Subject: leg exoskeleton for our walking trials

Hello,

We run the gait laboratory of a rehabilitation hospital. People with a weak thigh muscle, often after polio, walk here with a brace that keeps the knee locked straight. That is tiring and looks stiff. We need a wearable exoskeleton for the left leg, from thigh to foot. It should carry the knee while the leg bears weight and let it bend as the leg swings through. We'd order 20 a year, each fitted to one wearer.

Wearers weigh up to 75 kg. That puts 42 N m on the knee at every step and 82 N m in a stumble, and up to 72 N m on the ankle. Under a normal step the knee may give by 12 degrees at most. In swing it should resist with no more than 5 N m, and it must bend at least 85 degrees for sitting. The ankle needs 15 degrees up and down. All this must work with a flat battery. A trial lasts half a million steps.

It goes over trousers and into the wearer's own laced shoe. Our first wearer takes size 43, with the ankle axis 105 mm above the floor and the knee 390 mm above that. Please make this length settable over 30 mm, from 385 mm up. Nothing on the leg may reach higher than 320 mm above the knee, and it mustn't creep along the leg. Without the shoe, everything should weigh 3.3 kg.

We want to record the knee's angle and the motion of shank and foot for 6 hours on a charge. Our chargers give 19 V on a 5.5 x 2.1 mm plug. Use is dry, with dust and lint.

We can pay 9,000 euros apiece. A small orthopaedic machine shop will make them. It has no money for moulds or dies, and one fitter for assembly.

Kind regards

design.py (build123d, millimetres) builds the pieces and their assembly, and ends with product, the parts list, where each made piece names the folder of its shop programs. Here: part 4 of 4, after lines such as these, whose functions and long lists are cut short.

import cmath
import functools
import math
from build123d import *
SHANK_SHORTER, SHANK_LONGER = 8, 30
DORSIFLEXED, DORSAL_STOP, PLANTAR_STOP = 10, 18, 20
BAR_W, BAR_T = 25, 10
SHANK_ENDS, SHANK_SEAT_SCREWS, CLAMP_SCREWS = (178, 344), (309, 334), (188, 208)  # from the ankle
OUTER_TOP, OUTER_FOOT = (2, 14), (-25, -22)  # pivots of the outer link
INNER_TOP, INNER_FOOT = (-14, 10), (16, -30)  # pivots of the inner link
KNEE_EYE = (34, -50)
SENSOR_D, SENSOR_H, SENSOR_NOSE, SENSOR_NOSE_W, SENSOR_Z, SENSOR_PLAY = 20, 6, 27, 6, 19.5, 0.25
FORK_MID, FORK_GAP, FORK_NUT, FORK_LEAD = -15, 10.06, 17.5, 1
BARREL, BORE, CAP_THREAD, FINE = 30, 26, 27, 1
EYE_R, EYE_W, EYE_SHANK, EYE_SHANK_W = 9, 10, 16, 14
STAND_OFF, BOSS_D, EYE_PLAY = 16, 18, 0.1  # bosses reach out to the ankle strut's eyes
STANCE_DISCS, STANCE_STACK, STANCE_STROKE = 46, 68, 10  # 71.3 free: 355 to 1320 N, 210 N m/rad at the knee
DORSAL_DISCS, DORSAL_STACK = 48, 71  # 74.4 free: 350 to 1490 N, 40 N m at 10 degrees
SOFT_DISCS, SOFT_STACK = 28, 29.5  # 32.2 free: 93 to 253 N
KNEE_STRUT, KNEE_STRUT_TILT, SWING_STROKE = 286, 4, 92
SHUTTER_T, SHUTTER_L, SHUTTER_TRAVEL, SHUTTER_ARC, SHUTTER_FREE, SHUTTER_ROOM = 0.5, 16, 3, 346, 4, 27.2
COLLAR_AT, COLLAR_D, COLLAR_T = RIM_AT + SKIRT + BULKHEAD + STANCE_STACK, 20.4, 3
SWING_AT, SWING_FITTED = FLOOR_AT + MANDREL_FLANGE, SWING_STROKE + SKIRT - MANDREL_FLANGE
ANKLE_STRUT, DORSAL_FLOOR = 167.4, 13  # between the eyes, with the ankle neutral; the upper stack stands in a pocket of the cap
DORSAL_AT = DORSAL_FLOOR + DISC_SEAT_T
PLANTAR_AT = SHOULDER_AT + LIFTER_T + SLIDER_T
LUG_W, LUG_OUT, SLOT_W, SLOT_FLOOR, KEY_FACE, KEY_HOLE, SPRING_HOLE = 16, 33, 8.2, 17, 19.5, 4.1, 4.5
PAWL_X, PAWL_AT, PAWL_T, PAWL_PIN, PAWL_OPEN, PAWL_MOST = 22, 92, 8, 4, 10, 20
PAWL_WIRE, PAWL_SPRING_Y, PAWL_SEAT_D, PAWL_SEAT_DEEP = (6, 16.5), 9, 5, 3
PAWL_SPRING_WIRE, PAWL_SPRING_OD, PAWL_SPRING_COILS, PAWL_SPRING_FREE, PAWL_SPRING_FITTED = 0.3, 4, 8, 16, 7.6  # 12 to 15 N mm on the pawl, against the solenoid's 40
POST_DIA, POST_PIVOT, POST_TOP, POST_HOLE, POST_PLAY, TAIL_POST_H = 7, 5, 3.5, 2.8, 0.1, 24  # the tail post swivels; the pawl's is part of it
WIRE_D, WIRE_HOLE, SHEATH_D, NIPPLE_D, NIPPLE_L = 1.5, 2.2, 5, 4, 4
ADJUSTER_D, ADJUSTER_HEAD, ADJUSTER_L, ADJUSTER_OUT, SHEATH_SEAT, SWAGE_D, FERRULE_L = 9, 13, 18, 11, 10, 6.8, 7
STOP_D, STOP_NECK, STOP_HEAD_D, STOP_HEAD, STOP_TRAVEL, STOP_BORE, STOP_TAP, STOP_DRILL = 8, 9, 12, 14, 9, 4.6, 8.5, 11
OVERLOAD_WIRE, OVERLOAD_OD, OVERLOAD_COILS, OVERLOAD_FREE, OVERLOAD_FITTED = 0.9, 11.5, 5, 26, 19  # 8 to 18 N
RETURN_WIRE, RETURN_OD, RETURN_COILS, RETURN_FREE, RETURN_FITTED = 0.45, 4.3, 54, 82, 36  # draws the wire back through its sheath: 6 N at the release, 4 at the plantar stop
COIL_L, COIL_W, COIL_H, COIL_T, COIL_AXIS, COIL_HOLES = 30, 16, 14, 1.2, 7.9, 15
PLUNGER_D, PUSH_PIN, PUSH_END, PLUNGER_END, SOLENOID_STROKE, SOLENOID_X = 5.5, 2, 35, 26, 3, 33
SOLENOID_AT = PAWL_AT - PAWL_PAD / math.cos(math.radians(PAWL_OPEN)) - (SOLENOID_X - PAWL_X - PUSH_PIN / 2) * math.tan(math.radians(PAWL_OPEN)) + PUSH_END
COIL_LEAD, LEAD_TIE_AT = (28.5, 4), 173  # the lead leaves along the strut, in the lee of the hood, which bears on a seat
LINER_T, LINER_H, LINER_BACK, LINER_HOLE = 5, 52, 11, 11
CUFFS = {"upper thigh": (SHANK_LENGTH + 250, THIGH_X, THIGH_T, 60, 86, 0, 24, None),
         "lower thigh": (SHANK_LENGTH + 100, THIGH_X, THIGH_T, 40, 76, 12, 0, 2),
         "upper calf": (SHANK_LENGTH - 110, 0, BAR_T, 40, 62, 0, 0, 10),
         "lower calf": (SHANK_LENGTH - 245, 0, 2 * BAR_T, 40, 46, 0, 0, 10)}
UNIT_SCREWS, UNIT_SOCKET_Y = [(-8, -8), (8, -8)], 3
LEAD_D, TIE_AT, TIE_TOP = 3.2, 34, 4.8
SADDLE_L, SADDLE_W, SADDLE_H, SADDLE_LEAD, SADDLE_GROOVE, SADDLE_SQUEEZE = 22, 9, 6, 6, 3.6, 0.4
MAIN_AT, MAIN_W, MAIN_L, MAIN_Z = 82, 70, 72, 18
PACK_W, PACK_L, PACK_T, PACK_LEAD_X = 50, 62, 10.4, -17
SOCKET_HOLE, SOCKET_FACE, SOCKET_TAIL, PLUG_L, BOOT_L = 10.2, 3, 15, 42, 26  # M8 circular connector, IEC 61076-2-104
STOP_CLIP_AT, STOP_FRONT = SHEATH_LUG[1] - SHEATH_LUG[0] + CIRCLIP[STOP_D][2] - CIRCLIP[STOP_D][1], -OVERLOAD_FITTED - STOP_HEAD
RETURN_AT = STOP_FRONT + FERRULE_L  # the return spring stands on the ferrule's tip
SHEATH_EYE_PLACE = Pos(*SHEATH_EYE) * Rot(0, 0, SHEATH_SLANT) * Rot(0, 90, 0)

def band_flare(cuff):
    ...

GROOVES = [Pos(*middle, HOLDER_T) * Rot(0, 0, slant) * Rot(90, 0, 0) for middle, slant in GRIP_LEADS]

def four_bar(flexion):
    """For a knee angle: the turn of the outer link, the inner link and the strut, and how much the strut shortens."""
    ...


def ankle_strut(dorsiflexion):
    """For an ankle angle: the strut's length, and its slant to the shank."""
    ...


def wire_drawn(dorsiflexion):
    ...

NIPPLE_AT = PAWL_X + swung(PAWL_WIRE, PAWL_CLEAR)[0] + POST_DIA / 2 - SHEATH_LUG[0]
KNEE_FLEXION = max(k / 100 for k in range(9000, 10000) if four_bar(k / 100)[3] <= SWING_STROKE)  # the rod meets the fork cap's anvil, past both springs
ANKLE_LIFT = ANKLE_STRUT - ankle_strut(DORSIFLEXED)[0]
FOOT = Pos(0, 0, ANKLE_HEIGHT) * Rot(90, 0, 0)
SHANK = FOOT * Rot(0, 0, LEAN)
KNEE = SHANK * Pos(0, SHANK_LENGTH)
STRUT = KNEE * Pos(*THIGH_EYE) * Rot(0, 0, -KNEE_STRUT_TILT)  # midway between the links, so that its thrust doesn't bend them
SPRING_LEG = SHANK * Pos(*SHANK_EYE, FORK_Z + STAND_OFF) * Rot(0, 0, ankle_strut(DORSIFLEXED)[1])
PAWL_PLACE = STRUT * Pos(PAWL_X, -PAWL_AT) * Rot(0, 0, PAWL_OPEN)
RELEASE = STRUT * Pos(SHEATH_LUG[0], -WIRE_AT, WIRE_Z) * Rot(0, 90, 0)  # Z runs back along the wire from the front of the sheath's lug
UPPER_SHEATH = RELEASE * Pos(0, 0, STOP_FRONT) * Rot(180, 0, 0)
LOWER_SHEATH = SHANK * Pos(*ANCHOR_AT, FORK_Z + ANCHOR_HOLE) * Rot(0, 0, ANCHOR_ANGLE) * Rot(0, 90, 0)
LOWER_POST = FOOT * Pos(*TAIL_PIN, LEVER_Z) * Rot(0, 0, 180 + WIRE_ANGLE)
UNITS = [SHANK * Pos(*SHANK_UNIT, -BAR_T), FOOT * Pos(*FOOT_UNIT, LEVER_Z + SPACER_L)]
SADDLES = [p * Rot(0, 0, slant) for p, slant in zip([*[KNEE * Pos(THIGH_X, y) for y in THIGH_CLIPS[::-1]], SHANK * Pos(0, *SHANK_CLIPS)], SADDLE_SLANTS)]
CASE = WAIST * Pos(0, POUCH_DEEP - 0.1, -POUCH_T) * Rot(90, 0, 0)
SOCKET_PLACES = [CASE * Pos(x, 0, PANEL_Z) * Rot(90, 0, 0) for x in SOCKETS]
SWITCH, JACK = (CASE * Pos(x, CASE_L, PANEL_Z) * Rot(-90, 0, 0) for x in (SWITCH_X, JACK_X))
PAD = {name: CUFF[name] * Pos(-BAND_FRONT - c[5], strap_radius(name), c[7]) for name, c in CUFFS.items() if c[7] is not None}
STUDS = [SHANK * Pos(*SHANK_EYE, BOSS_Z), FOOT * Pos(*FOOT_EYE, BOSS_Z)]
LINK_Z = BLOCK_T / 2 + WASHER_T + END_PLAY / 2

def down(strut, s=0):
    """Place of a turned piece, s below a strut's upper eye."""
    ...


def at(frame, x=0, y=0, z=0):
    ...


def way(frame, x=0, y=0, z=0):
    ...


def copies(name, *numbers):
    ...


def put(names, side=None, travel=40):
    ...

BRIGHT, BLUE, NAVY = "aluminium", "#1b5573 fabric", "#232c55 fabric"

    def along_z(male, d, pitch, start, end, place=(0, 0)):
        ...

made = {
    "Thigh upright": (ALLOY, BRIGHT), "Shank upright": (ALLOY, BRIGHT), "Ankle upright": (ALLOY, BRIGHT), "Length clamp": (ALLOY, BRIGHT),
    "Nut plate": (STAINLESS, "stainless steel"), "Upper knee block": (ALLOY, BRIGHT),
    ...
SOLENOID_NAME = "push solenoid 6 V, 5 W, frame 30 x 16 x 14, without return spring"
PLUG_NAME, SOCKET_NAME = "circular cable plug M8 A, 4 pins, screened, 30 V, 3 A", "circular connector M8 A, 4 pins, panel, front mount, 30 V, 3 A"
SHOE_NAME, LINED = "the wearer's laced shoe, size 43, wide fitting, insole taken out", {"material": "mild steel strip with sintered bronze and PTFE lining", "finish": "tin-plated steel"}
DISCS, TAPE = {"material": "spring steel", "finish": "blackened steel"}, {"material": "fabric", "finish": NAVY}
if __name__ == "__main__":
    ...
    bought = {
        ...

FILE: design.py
        "Eye bush": {"bought": "wrapped composite bush 8 x 10 x 8", **LINED, "grams": 1.7},
        "Guide bush": {"bought": "wrapped composite bush 10 x 12 x 10", **LINED, "grams": 2.6},
        "Spacer": {"bought": "aluminium spacer 6 x 3.2 x 8", "material": "aluminium", "finish": BRIGHT, "grams": 0.44},
        "Stance spring": {"bought": "knee stack of 46 disc springs DIN 2093 A, 20 x 10.2 x 1.1, 1520 N", **DISCS, "grams": 92},
        "Dorsal spring": {"bought": "ankle stack of 48 disc springs DIN 2093 A, 20 x 10.2 x 1.1, 1520 N", **DISCS, "grams": 96},
        "Plantar spring": {"bought": "stack of 28 disc springs DIN 2093 C, 20 x 10.2 x 0.5, 254 N", **DISCS, "grams": 25.5},
        "Solenoid frame": {"bought": SOLENOID_NAME, "material": "zinc steel", "finish": "zinc steel", "grams": 24.4,
                           "threads": [along_z(False, 3, 0.5, 0, COIL_T, (side * COIL_HOLES / 2, 0)) for side in (-1, 1)]},
        "Solenoid plunger": {"bought": SOLENOID_NAME, "material": "nickel-plated steel", "finish": "steel", "grams": 6},
        "Wire nipple": {"bought": "swaged nipple 4 x 4 for 1.5 mm wire", "material": "brass", "finish": "brass", "grams": 0.4},
        "Knee sensor": {"bought": "touchless Hall angle sensor 3.3 V, 10 mA, analogue output, with lead", "material": "PBT", "finish": "black plastic", "grams": 4},
        "Battery": {"bought": "lithium polymer battery pack 2S 505060, 7.4 V, 2 Ah, with protection board, balancer and thermistor", "material": "lithium polymer", "finish": "blue plastic", "grams": 72},
        "Socket": {"bought": SOCKET_NAME, "material": "brass, nickel plated", "finish": "nickel", "grams": 6.3,
                   "threads": [along_z(True, 10, 0.75, -12, 0), along_z(False, 8, 1, -4, SOCKET_FACE)]},
        "Socket nut": {"bought": "panel nut M10 x 0.75", "material": "brass, nickel plated", "finish": "nickel", "grams": 1, "threads": [along_z(False, 10, 0.75, 0, 2.5)]},
        "Plug": {"bought": PLUG_NAME, "material": "brass, nickel plated", "finish": "nickel", "grams": 14, "threads": [along_z(True, 8, 1, -6.5, 0)]},
        "Plug boot": {"bought": PLUG_NAME, "material": "TPE", "finish": "black rubber", "grams": 1.5},
        "Power switch": {"bought": "rectangular rocker switch 15 x 10.5, cut-out 13.5 x 8.5, 1-pole, 3 A", "material": "pa66", "finish": "black plastic", "grams": 1.9},
        "Charge socket": {"bought": "JACK 5.5x2.1"},
        "Charge socket nut": {"bought": "panel nut M8 x 1", "material": "brass, nickel plated", "finish": "nickel", "grams": 0.6, "threads": [along_z(False, 8, 1, 0, 2)]},
        "Shoe upper": {"bought": SHOE_NAME, "material": "leather", "finish": "#2e2410 leather", "grams": 140, "prop": True},
        "Shoe sole": {"bought": SHOE_NAME, "material": "rubber", "finish": "black rubber", "grams": 280, "prop": True},
    }

    for name in ("Socket", "Plug", "Plug boot"):  # three pins for the coil, so that no sensor can be plugged onto the battery's voltage
        bought[f"Coil {name.lower()}"] = {**bought[name], "bought": bought[name]["bought"].replace("4 pins", "3 pins")}

    def band_fixings(k):
        """What holds a band on its upright, step by step."""
        return [[f"Band plate-{k + 1}"], copies("Plate screw", *range(4 * k + 1, 4 * k + 5))] if k < 2 else [copies("Cuff screw", 2 * k - 3, 2 * k - 2)]

    def cuff_copies(k, cuff):
        layers = ("band", "liner", "strap", "closure", "pad", "lining")[:6 if cuff in PAD else 4]
        return [f"{cuff.capitalize()} {layer}-1" for layer in layers] + sum(band_fixings(k), [f"Strap doubler-{k + 1}"]) + [c for name in ("Rivet", "Rivet washer") for c in copies(name, 2 * k + 1, 2 * k + 2)]

    def cuff_steps(k, cuff):
        name, pair = cuff.capitalize(), (2 * k + 1, 2 * k + 2)
        steps = [{"group": cuff, "steps": [put(f"{name} band-1"), {"put": [f"{name} strap-1"], "in_place": "threaded"},
                                           put(f"{name} closure-1", way(SHANK, 0, 1), 45), put(f"Strap doubler-{k + 1}", OUT, 10),
                                           put(copies("Rivet washer", *pair), OUT, 10), put(copies("Rivet", *pair), OUT, 15)]},
                 put(f"@{cuff}", IN), put(f"{name} liner-1", way(SHANK, 0, 1 if k in (0, 3) else -1), LINER_H + band_flare(cuff) + 2), *[put(names, IN, 25) for names in band_fixings(k)]]
        if cuff in PAD:
            steps += [put(f"{name} pad-1", way(SHANK, 0, 1), 56), put(f"{name} lining-1", way(SHANK, 1), 30)]
        return steps

    def pivot_steps(first, name, side):
        pair, back = (first, first + 1), [-v for v in side]
        return [{"group": name, "steps": [put(f"{name}-1"), put(copies("Link bush", *pair), OUT, 10)]},
                put(copies("Sliding washer", 2 * first - 1, 2 * first + 1), side, 10), put(f"@{name}", side, 20), put(copies("Sliding washer", 2 * first, 2 * first + 2), side, 10),
                put(copies("Knee bearing nut", *pair), side, 20), put(copies("Pivot screw", *pair), back, 25)]

    def hinge(name, on, moves, place, ends, **more):
        return {"name": name, "type": "hinge", "on": on, "moves": moves, "at": place, "axis": OUT, "range": [round(v, 3) for v in ends], **more}

    def slide(name, on, moves, strut, ends, **more):
        return {"name": name, "type": "slide", "on": on, "moves": moves, "at": at(strut), "axis": way(strut, 0, 1), "range": [round(v, 3) for v in ends], **more}

    def spring(name, strut, top, start, bottom, length):
        return {"copy": f"{name}-1", "from": [top, at(down(strut, start))], "to": [bottom, at(down(strut, start + length))]}

    def end(copy, by, frame, x=0, y=0, z=0, out=(0, 0, -1), row=(1, 0, 0), **more):
        return {"on": copy, "by": by, "at": at(frame, x, y, z), "out": way(frame, *out), "row": way(frame, *row), **more}

    def pigtail(name, ref, far, length, wires, *points):
        """Leads inside the controller, from a socket of its board."""
        return {"name": name, "after": "Board screw-1", "ends": {"board": {"board": "Main board-1", "ref": ref}, "far": far},
                "runs": [["board", length, *[at(CASE, *p) for p in points], "far"]],
                "wires": [[net, f"board.{near}", f"far.{pin}", wire, amps] for net, near, pin, wire, amps in wires]}

    def belt_plug(k, socket, boot, pins, **more):
        return end(socket, f"M8 {pins}", SOCKET_PLACES[k], z=SOCKET_FACE + PLUG_L + BOOT_L, out=(0, 0, 1), drawn=boot, **more)

    def guided(k):
        """A lead slides through its guide at the frame's top: the loop below it pays out as the wearer sits."""
        return [at(KNEE * GROOVES[k], z=z) for z in (-16, -8, 0, 8, 14)]

    def in_saddle(k, side):
        return {"by": f"Lead saddle-{k + 1}", "at": at(SADDLES[k], side * SADDLE_LEAD, 0, LEAD_D / 2), "along": way(SADDLES[k], 0, -1)}

    def tied(k, side, snout=1):
        return {"tie": UNIT_CASES[k], "at": at(UNITS[k], snout * TIE_AT, UNIT_SOCKET_Y, TIE_TOP + LEAD_D / 2), "along": way(UNITS[k], side)}

    def led(frame, *points):
        return [at(frame, *p) for p in points]

    UNIT_CASES, UNIT_LIDS = ([f"Inertial {half}-1", f"Foot inertial {half}-1"] for half in ("case", "lid"))
    BUS = [["+3V3", "1", "1", "brown", 0.02], ["SCL", "2", "2", "white", 0.002], ["SDA", "3", "3", "blue", 0.002], ["GND", "4", "4", "black", 0.02]]
    ANGLE = [["+3V3", "1", "1", "brown", 0.01], ["KNEE", "2", "2", "white", 0.001], ["GND", "4", "3", "black", 0.01]]
    COIL = [["+7V4", "1", "1", "brown", 1], ["COIL", "4", "2", "blue", 1]]
    OUT, IN, ABOVE, BELOW = [0, -1, 0], [0, 1, 0], [0, 0, 1], [0, 0, -1]
    KNEE_UP, KNEE_DOWN, ANKLE_UP, ANKLE_DOWN = (way(p, 0, side) for p in (STRUT, SPRING_LEG) for side in (1, -1))
    OUTER_TURN, INNER_TURN = (round(v, 3) for v in four_bar(KNEE_FLEXION)[:2])
    ANKLE_RANGE = [DORSIFLEXED - DORSAL_STOP, DORSIFLEXED + PLANTAR_STOP]
    (LONGEST, REARMOST), (POSED, SLANT), (SHORTEST, FOREMOST) = (ankle_strut(a) for a in (-PLANTAR_STOP, DORSIFLEXED, DORSAL_STOP))
    WIRE_RATIO = round((wire_drawn(DORSAL_STOP) - wire_drawn(-PLANTAR_STOP)) / (DORSAL_STOP + PLANTAR_STOP), 2)  # mm a degree
    STRUT_SWING = max(four_bar(k)[2] for k in range(round(KNEE_FLEXION)))
    SPARE_WIRE = [(0, 0), (6, 0), (12, 0.5), (22, 7), (25, 21), (15, 35), (-3, 37), (-17, 28)]  # the wire's spare end is curled back out of the way
    SHEATH_RUN = [("knee cylinder", (-202, -42, 586)), ("thigh", (-252, -66, 529)), ("thigh", (-274, -78, 456)), ("outer link", (-258, -72, 399)), ("shank", (-202, -44, 366)),
                  *[("shank", at(SHANK * SHEATH_EYE_PLACE, z=z)) for z in (-20, 20)], ("shank", (32, -28, 324)), ("shank", (82, -36, 298)), ("lower shank", (105, -28, 237)), ("lower shank", (89, -19, 184))]
    SHEATH = [["sheath plunger", at(UPPER_SHEATH, z=ADJUSTER_HEAD), way(UPPER_SHEATH, z=1)], *[[body, list(p)] for body, p in SHEATH_RUN],
              ["lower shank", at(LOWER_SHEATH, z=ADJUSTER_OUT + ADJUSTER_HEAD), way(LOWER_SHEATH, z=-1)]]

    product = {
        "name": "Knee-ankle-foot exoskeleton",
        "yearly": 20,
        "pieces": {**{name: {"folder": name.lower().replace(" ", "_"), "material": material, "finish": finish, **({"threads": threads} if threads else {}),
                             **({"flexible": True} if name in ("Ratchet shutter", "Disc liner") else {})}
                      for name, (material, finish, *threads) in made.items()}, **bought},
        "bodies": {
            "thigh": ["Upper knee block-1", "Thigh upright-1"],
            "outer link": ["Outer link-1", *copies("Link bush", 3, 4), "Magnet arm-1", "Magnet-1", *copies("Arm screw", 1, 2)],
            "inner link": ["Inner link-1", *copies("Link bush", 1, 2)],
            "shank": ["Lower knee block-1", "Shank upright-1", "Length clamp-1", "Nut plate-1", *copies("Clamp screw", 1, 2), "Sheath clip-1", "Clip screw-1", "Eye bush-3",
                      *copies("Sliding washer", 3, 4, 7, 8), *copies("Knee bearing nut", 2, 4), *copies("Pivot screw", 2, 4), *copies("Frame screw", 5, 6),
                      *cuff_copies(2, "upper calf"), "Lead saddle-3", "Saddle screw-3"],
            "lower shank": ["Ankle upright-1", "Shank bracket-1", "Ankle block-1", "Ankle bearing nut-1", "Pivot screw-5", "Ankle pad-1", *copies("Bumper", 1, 2),
                            *copies("Frame screw", 7, 8, 9, 10), "Strut stud-1", "Cable anchor-1", *copies("Anchor screw", 1, 2), "Cable adjuster-1", "Sheath end-2", *copies("Lock nut", 1, 2),
                            *cuff_copies(3, "lower calf"), "Inertial case-1", "Inertial board-1", "Inertial lid-1", *copies("Lead grommet", 1, 2), *copies("Unit screw", 1, 2)],
            "foot": ["Foot lever-1", "Eye bush-1", "Stirrup-1", *copies("Stirrup screw", 1, 2), "Shoe insert-1", *copies("Insert screw", 1, 2, 3), "Shoe sole-1", "Shoe upper-1",
                     *copies("Ankle washer", 1, 2), "Strut stud-2", "Tail post-1", "Post circlip-1", "Wire nipple-2",
                     "Foot inertial case-1", "Inertial board-2", "Foot inertial lid-1", "Lead grommet-3", *copies("Cover screw", 3, 4), *copies("Spacer", 1, 2)],
            "knee cylinder": ["Outer cylinder-1", "Fork cap-1", "Clevis pin-1", "Circlip-1", "Swing spring-1", "Selector housing-1", *copies("Key screw", 1, 2), "Pawl pin-1", "Pawl spring-1",
                              "Solenoid hood-1", "Solenoid frame-1", *copies("Solenoid screw", 1, 2), *copies("Hood screw", 1, 2, 3, 4), "Wiper-1", "Spring mandrel-1", "Overload spring-1"],
            "shutter": ["Ratchet shutter-1"],
            "inner cylinder": ["Inner cylinder-1", "Knee gland-1", "Guide bush-1", "Stance spring-1"],
            "knee rod": ["Knee rod-1", "Rod fork-1", "Clevis pin-2", "Circlip-2"],
            "pawl": ["Pawl-1"],
            "sheath plunger": ["Sheath plunger-1", "Sheath ferrule-1", "Sheath end-1", "Circlip-3", "Return spring-1"],
            "release wire": ["Release wire-1", *copies("Wire nipple", 1, 3)],
            "plunger": ["Solenoid plunger-1"],
            "ankle cylinder": ["Dorsal cylinder-1", "Plantar cylinder-1", "Eye cap-1", "Eye bush-4", "Ankle gland-1", "Guide bush-2", "Disc liner-1", *copies("Disc seat", 1, 2)],
            "ankle rod": ["Ankle rod-1", "Rod eye-1", "Eye bush-5"],
            "dorsal slider": ["Ankle slider-1", "Dorsal spring-1"],
            "plantar slider": ["Ankle slider-2", "Plantar spring-1"],
        },
        # Pivot, frame, plate, cuff, stirrup and key screws, studs, rod ends, the eye cap and glands take medium threadlocker; discs, sleeve and pins are greased. Neither is listed
        "joins": [
            *[[f"Link bush-{k}", f"{name} link-1", "press"] for k, name in enumerate(("Inner", "Inner", "Outer", "Outer"), 1)],
            *[[f"Eye bush-{k}", name, "press"] for k, name in enumerate(("Foot lever-1", "Thigh bracket-1", "Lower knee block-1", "Eye cap-1", "Rod eye-1"), 1)],
            ["Guide bush-1", "Knee gland-1", "press"], ["Guide bush-2", "Ankle gland-1", "press"], ["Pawl pin-1", "Selector housing-1", "press"],
            ["Knee bumper-1", "Upper knee block-1", "glue"], ["Bumper-1", "Ankle block-1", "glue"], ["Bumper-2", "Ankle block-1", "glue"],
            ["Wiper-1", "Outer cylinder-1", "glue"], ["Knee pad-1", "Knee shield-1", "glue"], *[[lid, case, "glue"] for lid, case in zip(UNIT_LIDS, UNIT_CASES)],
            ["Sheath ferrule-1", "Sheath end-1", "crimp"], ["Cable adjuster-1", "Sheath end-2", "crimp"],
            *[[name, "Foot lever-1", "glue"] for name in copies("Ankle washer", 1, 2)],  # by their steel backs, so that they turn with the lever
            *[[name, "Release wire-1", "crimp"] for name in copies("Wire nipple", 1, 3)],
            *[[f"{cuff.capitalize()} strap-1", name, "sew"] for k, cuff in enumerate(CUFFS, 1) for name in (f"{cuff.capitalize()} closure-1", f"Strap doubler-{k}")],
            ["Waist closure-1", "Waist band-1", "sew"], ["Waist closure-2", "Belt-1", "sew"], ["Ankle pad-1", "Ankle block-1", "glue"],
            # Liners and pads are closed-cell foam, bonded on and wiped clean.
            *[[f"{cuff.capitalize()} liner-1", f"{cuff.capitalize()} band-1", "glue"] for cuff in CUFFS],
            *[[f"{cuff.capitalize()} pad-1", f"{cuff.capitalize()} {layer}-1", "glue"] for cuff in PAD for layer in ("strap", "lining")],
            ["Side pad-1", "Thigh upright-1", "glue"], ["Magnet-1", "Magnet arm-1", "glue"], ["Knee sensor-1", "Knee cover-1", "glue"],
            *[[f"Threaded insert-{k}", "Lead holder-1" if k < 3 else "Controller case-1", "press"] for k in range(1, 11)],  # knurled, and melted in
            ["Belt-1", "Waist band-1", "sew"], ["Pouch-1", "Waist band-1", "sew"],
            *[[tape, cloth, "sew"] for tape in copies("Pouch tape", 1, 2) for cloth in ("Pouch-1", "Waist band-1")],
            *[["Controller case-1", tape, "rests"] for tape in copies("Pouch tape", 1, 2)],
            ["Battery-1", "Controller case-1", "glue"], ["Power switch-1", "Controller case-1", "snap"],  # the battery is on peelable foam tape
        ],
        # The knee's angle is the sum of "knee" and "knee roll", the two ends of the outer link: 0 to 96 degrees.
        "joints": [
            hinge("knee", "thigh", "outer link", at(KNEE, *OUTER_TOP, LINK_Z), (0, OUTER_TURN), holds_by="load", after={"stance stage": 0}),
            hinge("knee roll", "outer link", "shank", at(KNEE, *OUTER_FOOT, LINK_Z), (0, KNEE_FLEXION - OUTER_TURN + 0.1)),
            hinge("inner link", "thigh", "inner link", at(KNEE, *INNER_TOP, -LINK_Z), (0, INNER_TURN)),
            slide("shank length", "shank", "lower shank", SHANK * Pos(0, CLAMP_SCREWS[0], -BAR_T), (-SHANK_LONGER, SHANK_SHORTER), holds_by=["Nut plate-1", "Ankle upright-1"]),
            hinge("ankle", "lower shank", "foot", at(FOOT, z=FORK_MID), ANKLE_RANGE, holds_by="load"),
            hinge("knee strut", "thigh", "knee cylinder", at(STRUT), (0, STRUT_SWING + 0.1)),
            slide("swing stage", "knee cylinder", "inner cylinder", STRUT, (0, SWING_STROKE)),
            slide("stance stage", "inner cylinder", "knee rod", STRUT, (0, STANCE_STROKE), after={"swing stage": 0}),
            slide("shutter", "knee cylinder", "shutter", STRUT, (0, SHUTTER_TRAVEL), holds_by=["Ratchet shutter-1", "Inner cylinder-1"]),
            slide("solenoid", "knee cylinder", "plunger", STRUT * Pos(SOLENOID_X, -SOLENOID_AT, COIL_AXIS - LUG_W / 2), (-SOLENOID_STROKE, 0)),
            hinge("pawl", "knee cylinder", "pawl", at(PAWL_PLACE), (-PAWL_OPEN, PAWL_MOST - PAWL_OPEN)),
            {"name": "overload", "type": "slide", "on": "knee cylinder", "moves": "sheath plunger", "at": at(RELEASE), "axis": way(RELEASE, z=1), "range": [0, STOP_TRAVEL]},
            {"name": "release wire", "type": "slide", "on": "sheath plunger", "moves": "release wire", "at": at(RELEASE), "axis": way(RELEASE, z=1),
             "range": [WIRE_RATIO * angle for angle in ANKLE_RANGE]},
            hinge("ankle strut", "lower shank", "ankle cylinder", at(SPRING_LEG), (FOREMOST - SLANT, REARMOST - SLANT)),
            slide("ankle rod", "ankle cylinder", "ankle rod", SPRING_LEG, (POSED - LONGEST, POSED - SHORTEST)),
            slide("dorsal slider", "ankle cylinder", "dorsal slider", SPRING_LEG, (-ANKLE_LIFT, POSED - SHORTEST)),
            slide("plantar slider", "ankle cylinder", "plantar slider", SPRING_LEG, (ANKLE_STRUT - LONGEST, 0)),
        ],
        "loops": [
            {"between": ["inner link", "shank"], "at": at(KNEE, *INNER_FOOT, -LINK_Z), "axis": OUT},
            {"between": ["knee rod", "shank"], "at": at(KNEE, *KNEE_EYE), "axis": OUT},
            {"between": ["ankle rod", "foot"], "at": at(STUDS[1], z=EYE_PLAY + EYE_W / 2), "axis": OUT},
        ],
        "stops": [
            {"joint": "knee", "at": 0, "between": ["Lower knee block-1", "Knee bumper-1"]},
            {"joint": "knee", "at": OUTER_TURN, "between": ["Knee rod-1", "Fork cap-1"]},
            {"joint": "ankle", "at": ANKLE_RANGE[0], "between": ["Foot lever-1", "Bumper-1"]},
            {"joint": "ankle", "at": ANKLE_RANGE[1], "between": ["Foot lever-1", "Bumper-2"]},
            {"joint": "stance stage", "at": 0, "between": ["Knee rod-1", "Knee gland-1"]},
            {"joint": "stance stage", "at": STANCE_STROKE, "between": ["Knee rod-1", "Inner cylinder-1"]},
            *[{"joint": "shutter", "at": s, "between": ["Ratchet shutter-1", "Outer cylinder-1"]} for s in (0, SHUTTER_TRAVEL)],
            {"joint": "overload", "at": 0, "between": ["Circlip-3", "Selector housing-1"]},
            {"joint": "overload", "at": STOP_TRAVEL, "between": ["Sheath plunger-1", "Selector housing-1"]},
            {"joint": "solenoid", "at": 0, "between": ["Solenoid plunger-1", "Solenoid frame-1"]},
            {"joint": "solenoid", "at": -SOLENOID_STROKE, "between": ["Solenoid plunger-1", "Solenoid hood-1"]},
        ],
        "couples": [{"follows": "release wire", "drive": "ankle", "ratio": WIRE_RATIO, "cable": True}],
        "bends": [["Release wire-1", "Pawl-1"]],
        "followers": [
            {"joint": "pawl", "between": ["Pawl-1", "Solenoid plunger-1", "Wire nipple-1", "Ratchet shutter-1", "Inner cylinder-1"], "toward": -1},
            {"joint": "dorsal slider", "between": ["Ankle slider-1", "Ankle rod-1"], "toward": -1},
            {"joint": "plantar slider", "between": ["Ankle slider-2", "Ankle rod-1"], "toward": 1},
        ],
        "springs": [
            spring("Swing spring", STRUT, "knee cylinder", SWING_AT, "inner cylinder", SWING_FITTED),
            spring("Stance spring", STRUT, "inner cylinder", COLLAR_AT - STANCE_STACK, "knee rod", STANCE_STACK),
            spring("Dorsal spring", SPRING_LEG, "ankle cylinder", DORSAL_AT, "dorsal slider", DORSAL_STACK - ANKLE_LIFT),
            spring("Plantar spring", SPRING_LEG, "plantar slider", PLANTAR_AT, "ankle cylinder", SOFT_STACK),
            {"copy": "Overload spring-1", "from": ["sheath plunger", at(RELEASE, z=-OVERLOAD_FITTED)], "to": ["knee cylinder", at(RELEASE)]},
            {"copy": "Return spring-1", "from": ["sheath plunger", at(RELEASE, z=RETURN_AT)], "to": ["release wire", at(RELEASE, z=RETURN_AT + RETURN_FITTED)]},
            {"copy": "Pawl spring-1", "from": ["knee cylinder", at(STRUT, BARREL / 2, PAWL_SPRING_Y - PAWL_AT)], "to": ["pawl", at(STRUT, BARREL / 2 + PAWL_SPRING_FITTED, PAWL_SPRING_Y - PAWL_AT)]},
        ],
        "drives": [{"joint": "solenoid", "by": ["Solenoid frame-1", "Solenoid plunger-1"], "rated": 4, "peak": 8, "speed": 150}],
        # Rails: 7.4 V from the 2 Ah pack through a 2 A fuse and the belt switch, 1.1 A at most; 3.3 V, 0.1 A from the main board's regulator.
        # Charging: any 15 to 24 V adapter feeds U5 through the charge socket, a 1 A fuse, a clamp and a diode. U5 gives 0.5 A up to 8.4 V, between 0 and 45 C by the pack's thermistor,
        # and for 6.6 hours at most; the pack's own board balances and protects it besides.
        # Solenoid: 1 A pulses from Q1 with a flyback diode, J6, Coil socket-1, solenoid lead.
        # Switched off, the pawl is left to its spring and the wire: it holds below 7.5 degrees of dorsiflexion, at any angle while the knee is loaded, and always with the adjuster set right in.
        # Knee angle sensor: ADC0, J5, Socket-2, knee sensor lead. Inertial units: I2C, J4, Socket-1, bus lead to the shank, foot lead on to the foot.
        # Each screen is joined to its GND core at the upper end, which is not listed
        # The cables here are the release cable's sheath, its wire's spare end, and the wire from the selector to the tail post.
        "cables": [
            {"d": SHEATH_D, "finish": "white plastic", "through": SHEATH},
            {"d": WIRE_D, "finish": "steel", "through": [["release wire", at(RELEASE, 0, up, NIPPLE_AT + NIPPLE_L + back)] for back, up in SPARE_WIRE]},
            {"d": WIRE_D, "finish": "steel", "through": [["release wire", at(RELEASE, z=STOP_FRONT)], *SHEATH,
                                                         ["foot", at(LOWER_POST, POST_DIA / 2 + NIPPLE_L, 0, TAIL_POST_H)]]},
        ],
        "harnesses": [
            pigtail("Battery lead", "BT1", end("Battery-1", "lead", CASE, PACK_LEAD_X, MAIN_AT + PACK_L / 2, 6, out=(0, 1, 0), pitch=2.5), 53,
                    [("PACK", 1, 1, "AWG24 silicone red", 1.1), ("GND", 2, 2, "AWG24 silicone black", 1.1), ("NTC", 3, 3, "AWG26 silicone yellow", 0.001)], (PACK_LEAD_X, 136, 14)),
            pigtail("Switch lead", "J2", end("Power switch-1", "solder", SWITCH, 2.5, 0, -16.5, pitch=5), 28,
                    [("FUSED", 1, 2, "AWG26 silicone red", 1.1), ("+7V4", 2, 1, "AWG26 silicone orange", 1.1)]),
            pigtail("Charge lead", "J3", end("Charge socket-1", "solder", JACK, z=-13, pitch=4), 31,
                    [("CHARGER", 1, 2, "AWG26 silicone red", 0.5), ("GND", 3, 1, "AWG26 silicone black", 0.5)]),
            pigtail("Bus pigtail", "J4", end("Socket-1", "solder", SOCKET_PLACES[0], z=-SOCKET_TAIL, pitch=1.2), 32,
                    [(net, pin, pin, f"AWG28 {colour}", amps) for net, pin, _, colour, amps in BUS]),
            pigtail("Sensor pigtail", "J5", end("Socket-2", "solder", SOCKET_PLACES[1], z=-SOCKET_TAIL, pitch=1.2), 32,
                    [(net, near, pin, f"AWG28 {colour}", amps) for net, pin, near, colour, amps in ANGLE]),
            pigtail("Solenoid pigtail", "J6", end("Coil socket-1", "solder", SOCKET_PLACES[2], z=-SOCKET_TAIL, pitch=1.2), 32,
                    [(net, pin, pin, f"AWG26 silicone {colour}", amps) for net, pin, _, colour, amps in COIL]),
            {"name": "Bus lead", "after": "Coil plug-1",
             "ends": {"belt": belt_plug(0, "Socket-1", "Plug boot-1", 4, keyed="label"), "shank": {"board": "Inertial board-1", "ref": "J1", "fitted_in_place": True}},
             "holds": {"thigh": in_saddle(0, -1), "above": in_saddle(1, -1), "below": in_saddle(2, -1), "unit": tied(0, 1, -1)},
             "runs": [["belt", 435, *guided(0), *led(KNEE, (10, 240, 10), (-20, 238, 10), (-70, 246, 8), (-102, 222, 6), (-80, 190, 4), (-45, 180, 3), (-16, 162, 2)), "thigh", 38, "above",
                       330, *led(KNEE, (-14, 82, 2), (-45, 62, 2), (-95, 42, 2), (-112, 0, 2), (-85, -45, 2), (-40, -68, 4), (-17, -87, 5)),
                       "below", 185, *led(SHANK, (-18, 248, 4), (-50, 208, 2), (-62, 176, 0), (-52, 158, -3)), "unit", 14.6, "shank"]],
             "cables": [{"kind": "4x0.08 screened robot cable grey", "d": LEAD_D, "from": "belt", "to": "shank", "cores": BUS}]},
            {"name": "Foot lead", "after": "Coil plug-1",
             "ends": {"shank": {"board": "Inertial board-1", "ref": "J2", "fitted_in_place": True}, "foot": {"board": "Inertial board-2", "ref": "J2", "fitted_in_place": True}},
             "holds": {"above": tied(0, 1), "below": tied(1, -1)},
             "runs": [["shank", 14.6, "above", 265, *led(FOOT, (25, 150, -2), (39, 110, 8), (58, 55, 28), (77, 14, 26), (61, -11, 11)), "below", 14.6, "foot"]],
             "cables": [{"kind": "4x0.08 screened robot cable grey", "d": LEAD_D, "from": "shank", "to": "foot", "cores": BUS}]},
            {"name": "Knee sensor lead", "after": "Coil plug-1",
             "ends": {"belt": belt_plug(1, "Socket-2", "Plug boot-2", 4, keyed="label"),
                      "sensor": end("Knee sensor-1", "mould", KNEE, OUTER_TOP[0], OUTER_TOP[1] + SENSOR_NOSE, SENSOR_Z + SENSOR_H / 2, out=(0, 1, 0))},
             "holds": {"thigh": in_saddle(0, 1), "above": in_saddle(1, 1)},
             "runs": [["belt", 410, *guided(1), *led(KNEE, (14, 234, 10), (-20, 231, 10), (-62, 237, 8), (-88, 221, 6), (-70, 199, 5), (-32, 186, 5), (-4, 168, 2)), "thigh", 50.5, "above", 66, "sensor"]],
             "cables": [{"kind": "3x0.08 screened robot cable grey", "d": LEAD_D, "from": "belt", "to": "sensor", "cores": ANGLE}]},
            {"name": "Solenoid lead", "after": "Coil plug-1",
             "ends": {"belt": belt_plug(2, "Coil socket-1", "Coil plug boot-1", 3, fitted_in_place=True),
                      "coil": end("Solenoid frame-1", "mould", STRUT, COIL_LEAD[0], -SOLENOID_AT - COIL_L / 2, COIL_LEAD[1], out=(0, -1, 0))},
             "holds": {"hood": {"tie": "Solenoid hood-1", "at": at(STRUT, COIL_LEAD[0], -LEAD_TIE_AT, COIL_LEAD[1]), "along": KNEE_UP}},
             "runs": [["belt", 480, *guided(2), *led(KNEE, (56, 254, 10), (82, 232, 10), (112, 190, 8), (131, 130, 10), (128, 70, 18), (98, 44, 18)), "hood", 31.5, "coil"]],
             "cables": [{"kind": "2x0.14 robot cable black", "d": LEAD_D, "from": "belt", "to": "coil", "cores": COIL}]},
        ],
        "order": [
            put("Upper knee block-1"), put("Knee bumper-1", OUT, 15),
            {"group": "lower block", "steps": [put("Lower knee block-1"), put("Eye bush-3", OUT, 15)]}, put("@lower block", OUT),
            *pivot_steps(1, "Inner link", IN), *pivot_steps(3, "Outer link", OUT),
            {"group": "thigh bracket", "steps": [put("Thigh bracket-1"), put("Eye bush-2", OUT, 15)]},
            put(["Thigh upright-1", "Shank upright-1"], IN), put("@thigh bracket", OUT), put(copies("Frame screw", 1, 2, 3, 4, 5, 6), OUT, 25),
            put("Ankle upright-1", IN), put("Length clamp-1", OUT), put("Nut plate-1", IN), put(copies("Clamp screw", 1, 2), OUT),
            put(["Ankle block-1", "Shank bracket-1"], OUT), put(copies("Frame screw", 7, 8, 9, 10), OUT, 25), put(copies("Bumper", 1, 2), way(SHANK, 0, -1)),
            {"group": "foot lever", "steps": [put("Foot lever-1"), put("Eye bush-1", OUT, 15), put("Ankle washer-1", IN, 10), put("Ankle washer-2", OUT, 10)]},
            put("@foot lever", way(SHANK, 0, -1)), put("Ankle bearing nut-1", OUT, 25), put("Pivot screw-5", IN, 25),
            {"group": "stirrup", "steps": [put("Stirrup-1"), put("Shoe insert-1", ABOVE, 80), put(copies("Insert screw", 1, 2, 3), ABOVE, 15)]},
            put("@stirrup", IN), put(copies("Stirrup screw", 1, 2), IN, 20), put("Ankle pad-1", IN, 10),
            put("Tail post-1", OUT), put("Post circlip-1", IN, 5), put("Cable anchor-1", OUT), put(copies("Anchor screw", 1, 2), OUT),
            {"group": "lower adjuster", "steps": [put("Cable adjuster-1"), put("Sheath end-2", way(LOWER_SHEATH, z=1), 15), put("Lock nut-1", way(LOWER_SHEATH, z=-1), 15)]},
            put("@lower adjuster", way(LOWER_SHEATH, z=1), 20), put("Lock nut-2", way(LOWER_SHEATH, z=-1), 10),
            *[step for k, cuff in enumerate(CUFFS) for step in cuff_steps(k, cuff)],
            put("Magnet arm-1", OUT), put(["Magnet-1", *copies("Arm screw", 1, 2)], OUT, 20),
            put("Knee cover-1", OUT), put("Knee sensor-1", OUT), put("Sensor cap-1", OUT), put(copies("Cover screw", 1, 2), OUT),
            {"group": "ankle strut", "steps": [
                put("Plantar cylinder-1"), put("Ankle slider-2", ANKLE_DOWN, 50), put("Plantar spring-1", ANKLE_DOWN, 50), put("Disc seat-2", ANKLE_DOWN, 20),
                {"group": "ankle gland", "steps": [put("Ankle gland-1"), put("Guide bush-2", ANKLE_DOWN, 15)]}, put("@ankle gland", ANKLE_DOWN, 20),
                put("Ankle rod-1", ANKLE_UP, 80), put("Rod eye-1", ANKLE_DOWN, 20), put("Dorsal cylinder-1", ANKLE_UP, 50), put("Disc liner-1", ANKLE_UP, 80), put("Ankle slider-1", ANKLE_UP, 90),
                put("Dorsal spring-1", ANKLE_UP, 80), put("Disc seat-1", ANKLE_UP, 10), put("Eye cap-1", ANKLE_UP, 20), put(copies("Eye bush", 4, 5), OUT, 20)]},
            put("@ankle strut", OUT, 50), put(copies("Strut stud", 1, 2), OUT),

            {"group": "knee strut", "steps": [
                put("Outer cylinder-1"), put("Ratchet shutter-1", KNEE_DOWN, 75),  # squeezed shut, until it springs out into its recess
                {"put": ["Wiper-1"], "in_place": "wound"}, put("Selector housing-1", KNEE_DOWN, 125), put("Fork cap-1", KNEE_UP, 55),
                put(copies("Key screw", 1, 2), way(STRUT, -1), 15),
                put("Spring mandrel-1", KNEE_DOWN, 175), put("Swing spring-1", KNEE_DOWN, 175),
                {"group": "stance stage", "steps": [
                    put("Knee gland-1"), put("Guide bush-1", KNEE_DOWN, 15), put("Knee rod-1", KNEE_UP, 90), put("Stance spring-1", KNEE_UP, 80),
                    put("Inner cylinder-1", KNEE_UP, 70), put("Rod fork-1", KNEE_DOWN, 20)]},
                put("@stance stage", KNEE_DOWN, 85),
                put("Pawl spring-1", way(STRUT, 1), 25), put("Pawl-1", way(STRUT, 1), 30), put("Pawl pin-1", OUT, 25),
                {"group": "sheath plunger", "steps": [
                    put("Sheath plunger-1"),
                    {"group": "ferrule", "steps": [put("Sheath ferrule-1"), put("Sheath end-1", way(STRUT, -1), 15)]}, put("@ferrule", way(STRUT, -1), 15),
                    put(["Overload spring-1", "Return spring-1"], way(STRUT, 1), 35),
                    {"group": "wire", "steps": [put("Release wire-1"), put("Wire nipple-3", way(STRUT, 1), 45)]}, put("@wire", way(STRUT, 1), 40)]},
                put("@sheath plunger", way(STRUT, -1), 60), put("Circlip-3", OUT, 15), put("Wire nipple-1", way(STRUT, 1), 10),
                {"group": "solenoid", "steps": [put("Solenoid hood-1"), put(["Solenoid frame-1", "Solenoid plunger-1"], way(STRUT, -1)), put(copies("Solenoid screw", 1, 2), IN, 10)]},
                put("@solenoid", way(STRUT, 1)),
                put(copies("Hood screw", 1, 2), OUT, 15), put(copies("Hood screw", 3, 4), IN, 15)]},
            put("@knee strut", way(STRUT, 1), 70), put(copies("Clevis pin", 1, 2), OUT, 25), put(copies("Circlip", 1, 2), IN, 5),
            put("Sheath clip-1", OUT, 20), put("Clip screw-1", OUT, 20),  # the clip goes onto the sheath before its fittings are swaged
            put("Knee shield-1", IN, 32), put(copies("Shield screw", 1, 2), IN, 20), put("Knee pad-1", IN, 10),
            put("Lead holder-1", OUT), put([*copies("Holder screw", 1, 2), *copies("Threaded insert", 1, 2)], OUT, 20),
            {"group": "waist unit", "steps": [
                put("Waist band-1"), put("Waist closure-1", ABOVE, 130), put("Pouch-1", IN), put(copies("Pouch tape", 1, 2), BELOW, 20),
                {"put": ["Belt-1"], "in_place": "wound"}, put("Waist closure-2", ABOVE, 110),
                {"group": "controller", "steps": [
                    put("Controller case-1"), put(copies("Threaded insert", *range(3, 11)), OUT, 30),
                    put([*copies("Socket", 1, 2), "Coil socket-1"], BELOW, 25), put(copies("Socket nut", 1, 2, 3), ABOVE, 18),
                    put("Charge socket-1", ABOVE, 25), put("Charge socket nut-1", BELOW, 15), put("Power switch-1", ABOVE, 25),
                    put("Battery-1", OUT), put("Board tray-1", OUT), put("Main board-1", OUT), put(copies("Board screw", 1, 2, 3, 4), OUT, 25),
                    put("Controller lid-1", OUT), put(copies("Lid screw", 1, 2, 3, 4), OUT, 15)]},
                put("@controller", ABOVE, 170)]},
            put("@waist unit", ABOVE),
            put(copies("Spacer", 1, 2), OUT), put(UNIT_CASES, OUT, 30), put([*copies("Inertial board", 1, 2), *copies("Lead grommet", 1, 2, 3)], OUT, 30),
            *[put([f"Plug-{k}", f"Plug boot-{k}"], BELOW, 20) for k in (1, 2)], put(["Coil plug-1", "Coil plug boot-1"], BELOW, 20),
            put(UNIT_LIDS, OUT, 30), put([*copies("Unit screw", 1, 2), *copies("Cover screw", 3, 4)], OUT),
            put("Wire nipple-2", OUT, 20),  # the wire is threaded on through sheath, adjuster and tail post, and this nipple swaged last
            put(["Lead guide-1", *copies("Lead saddle", 1, 2, 3)], OUT, 20), put([*copies("Holder screw", 3, 4), *copies("Saddle screw", 1, 2, 3)], OUT, 20),
            put("Side pad-1", IN, 20), {"put": ["Shoe sole-1", "Shoe upper-1"], "in_place": "opened"},  # the shoe is unlaced and pulled over the insert
        ],
        "show": [
            {"move": {"ankle": -6, "solenoid": -SOLENOID_STROKE}, "seconds": 0.7},
            {"move": {"knee": 2.5, "stance stage": 0, "shutter": SHUTTER_TRAVEL, "ankle": -3}, "seconds": 0.2},
            {"move": {"knee": 28, "stance stage": 0, "ankle": 26}, "seconds": 0.9},
            {"move": {"knee": 48, "stance stage": 0, "ankle": 10}, "seconds": 0.8},
            {"move": {"knee": 45.5, "stance stage": 0, "shutter": 0}, "seconds": 0.2},
            {"move": {"knee": 0, "stance stage": 0}, "seconds": 1},
            {"move": {"knee": 7.95, "stance stage": 8, "ankle": 18}, "seconds": 0.7},
            {"move": {"knee": 0, "stance stage": 0, "ankle": 5}, "seconds": 1},
            {"move": {"solenoid": 0, "ankle": 0}, "seconds": 0.5},
        ],
        "stands": False,  # the wearer carries it
        "spec": {"grams": 3300,
                 "volts": 7.4, "watts": 2.2, "run_hours": 6,
                 "loads": [{"joint": "stance stage", "newtons": 1700}, {"joint": "ankle", "newton_metres": 72}]},  # peaks, on the stops: 82 N m at the knee of a 75 kg wearer, who walks with 42
    }
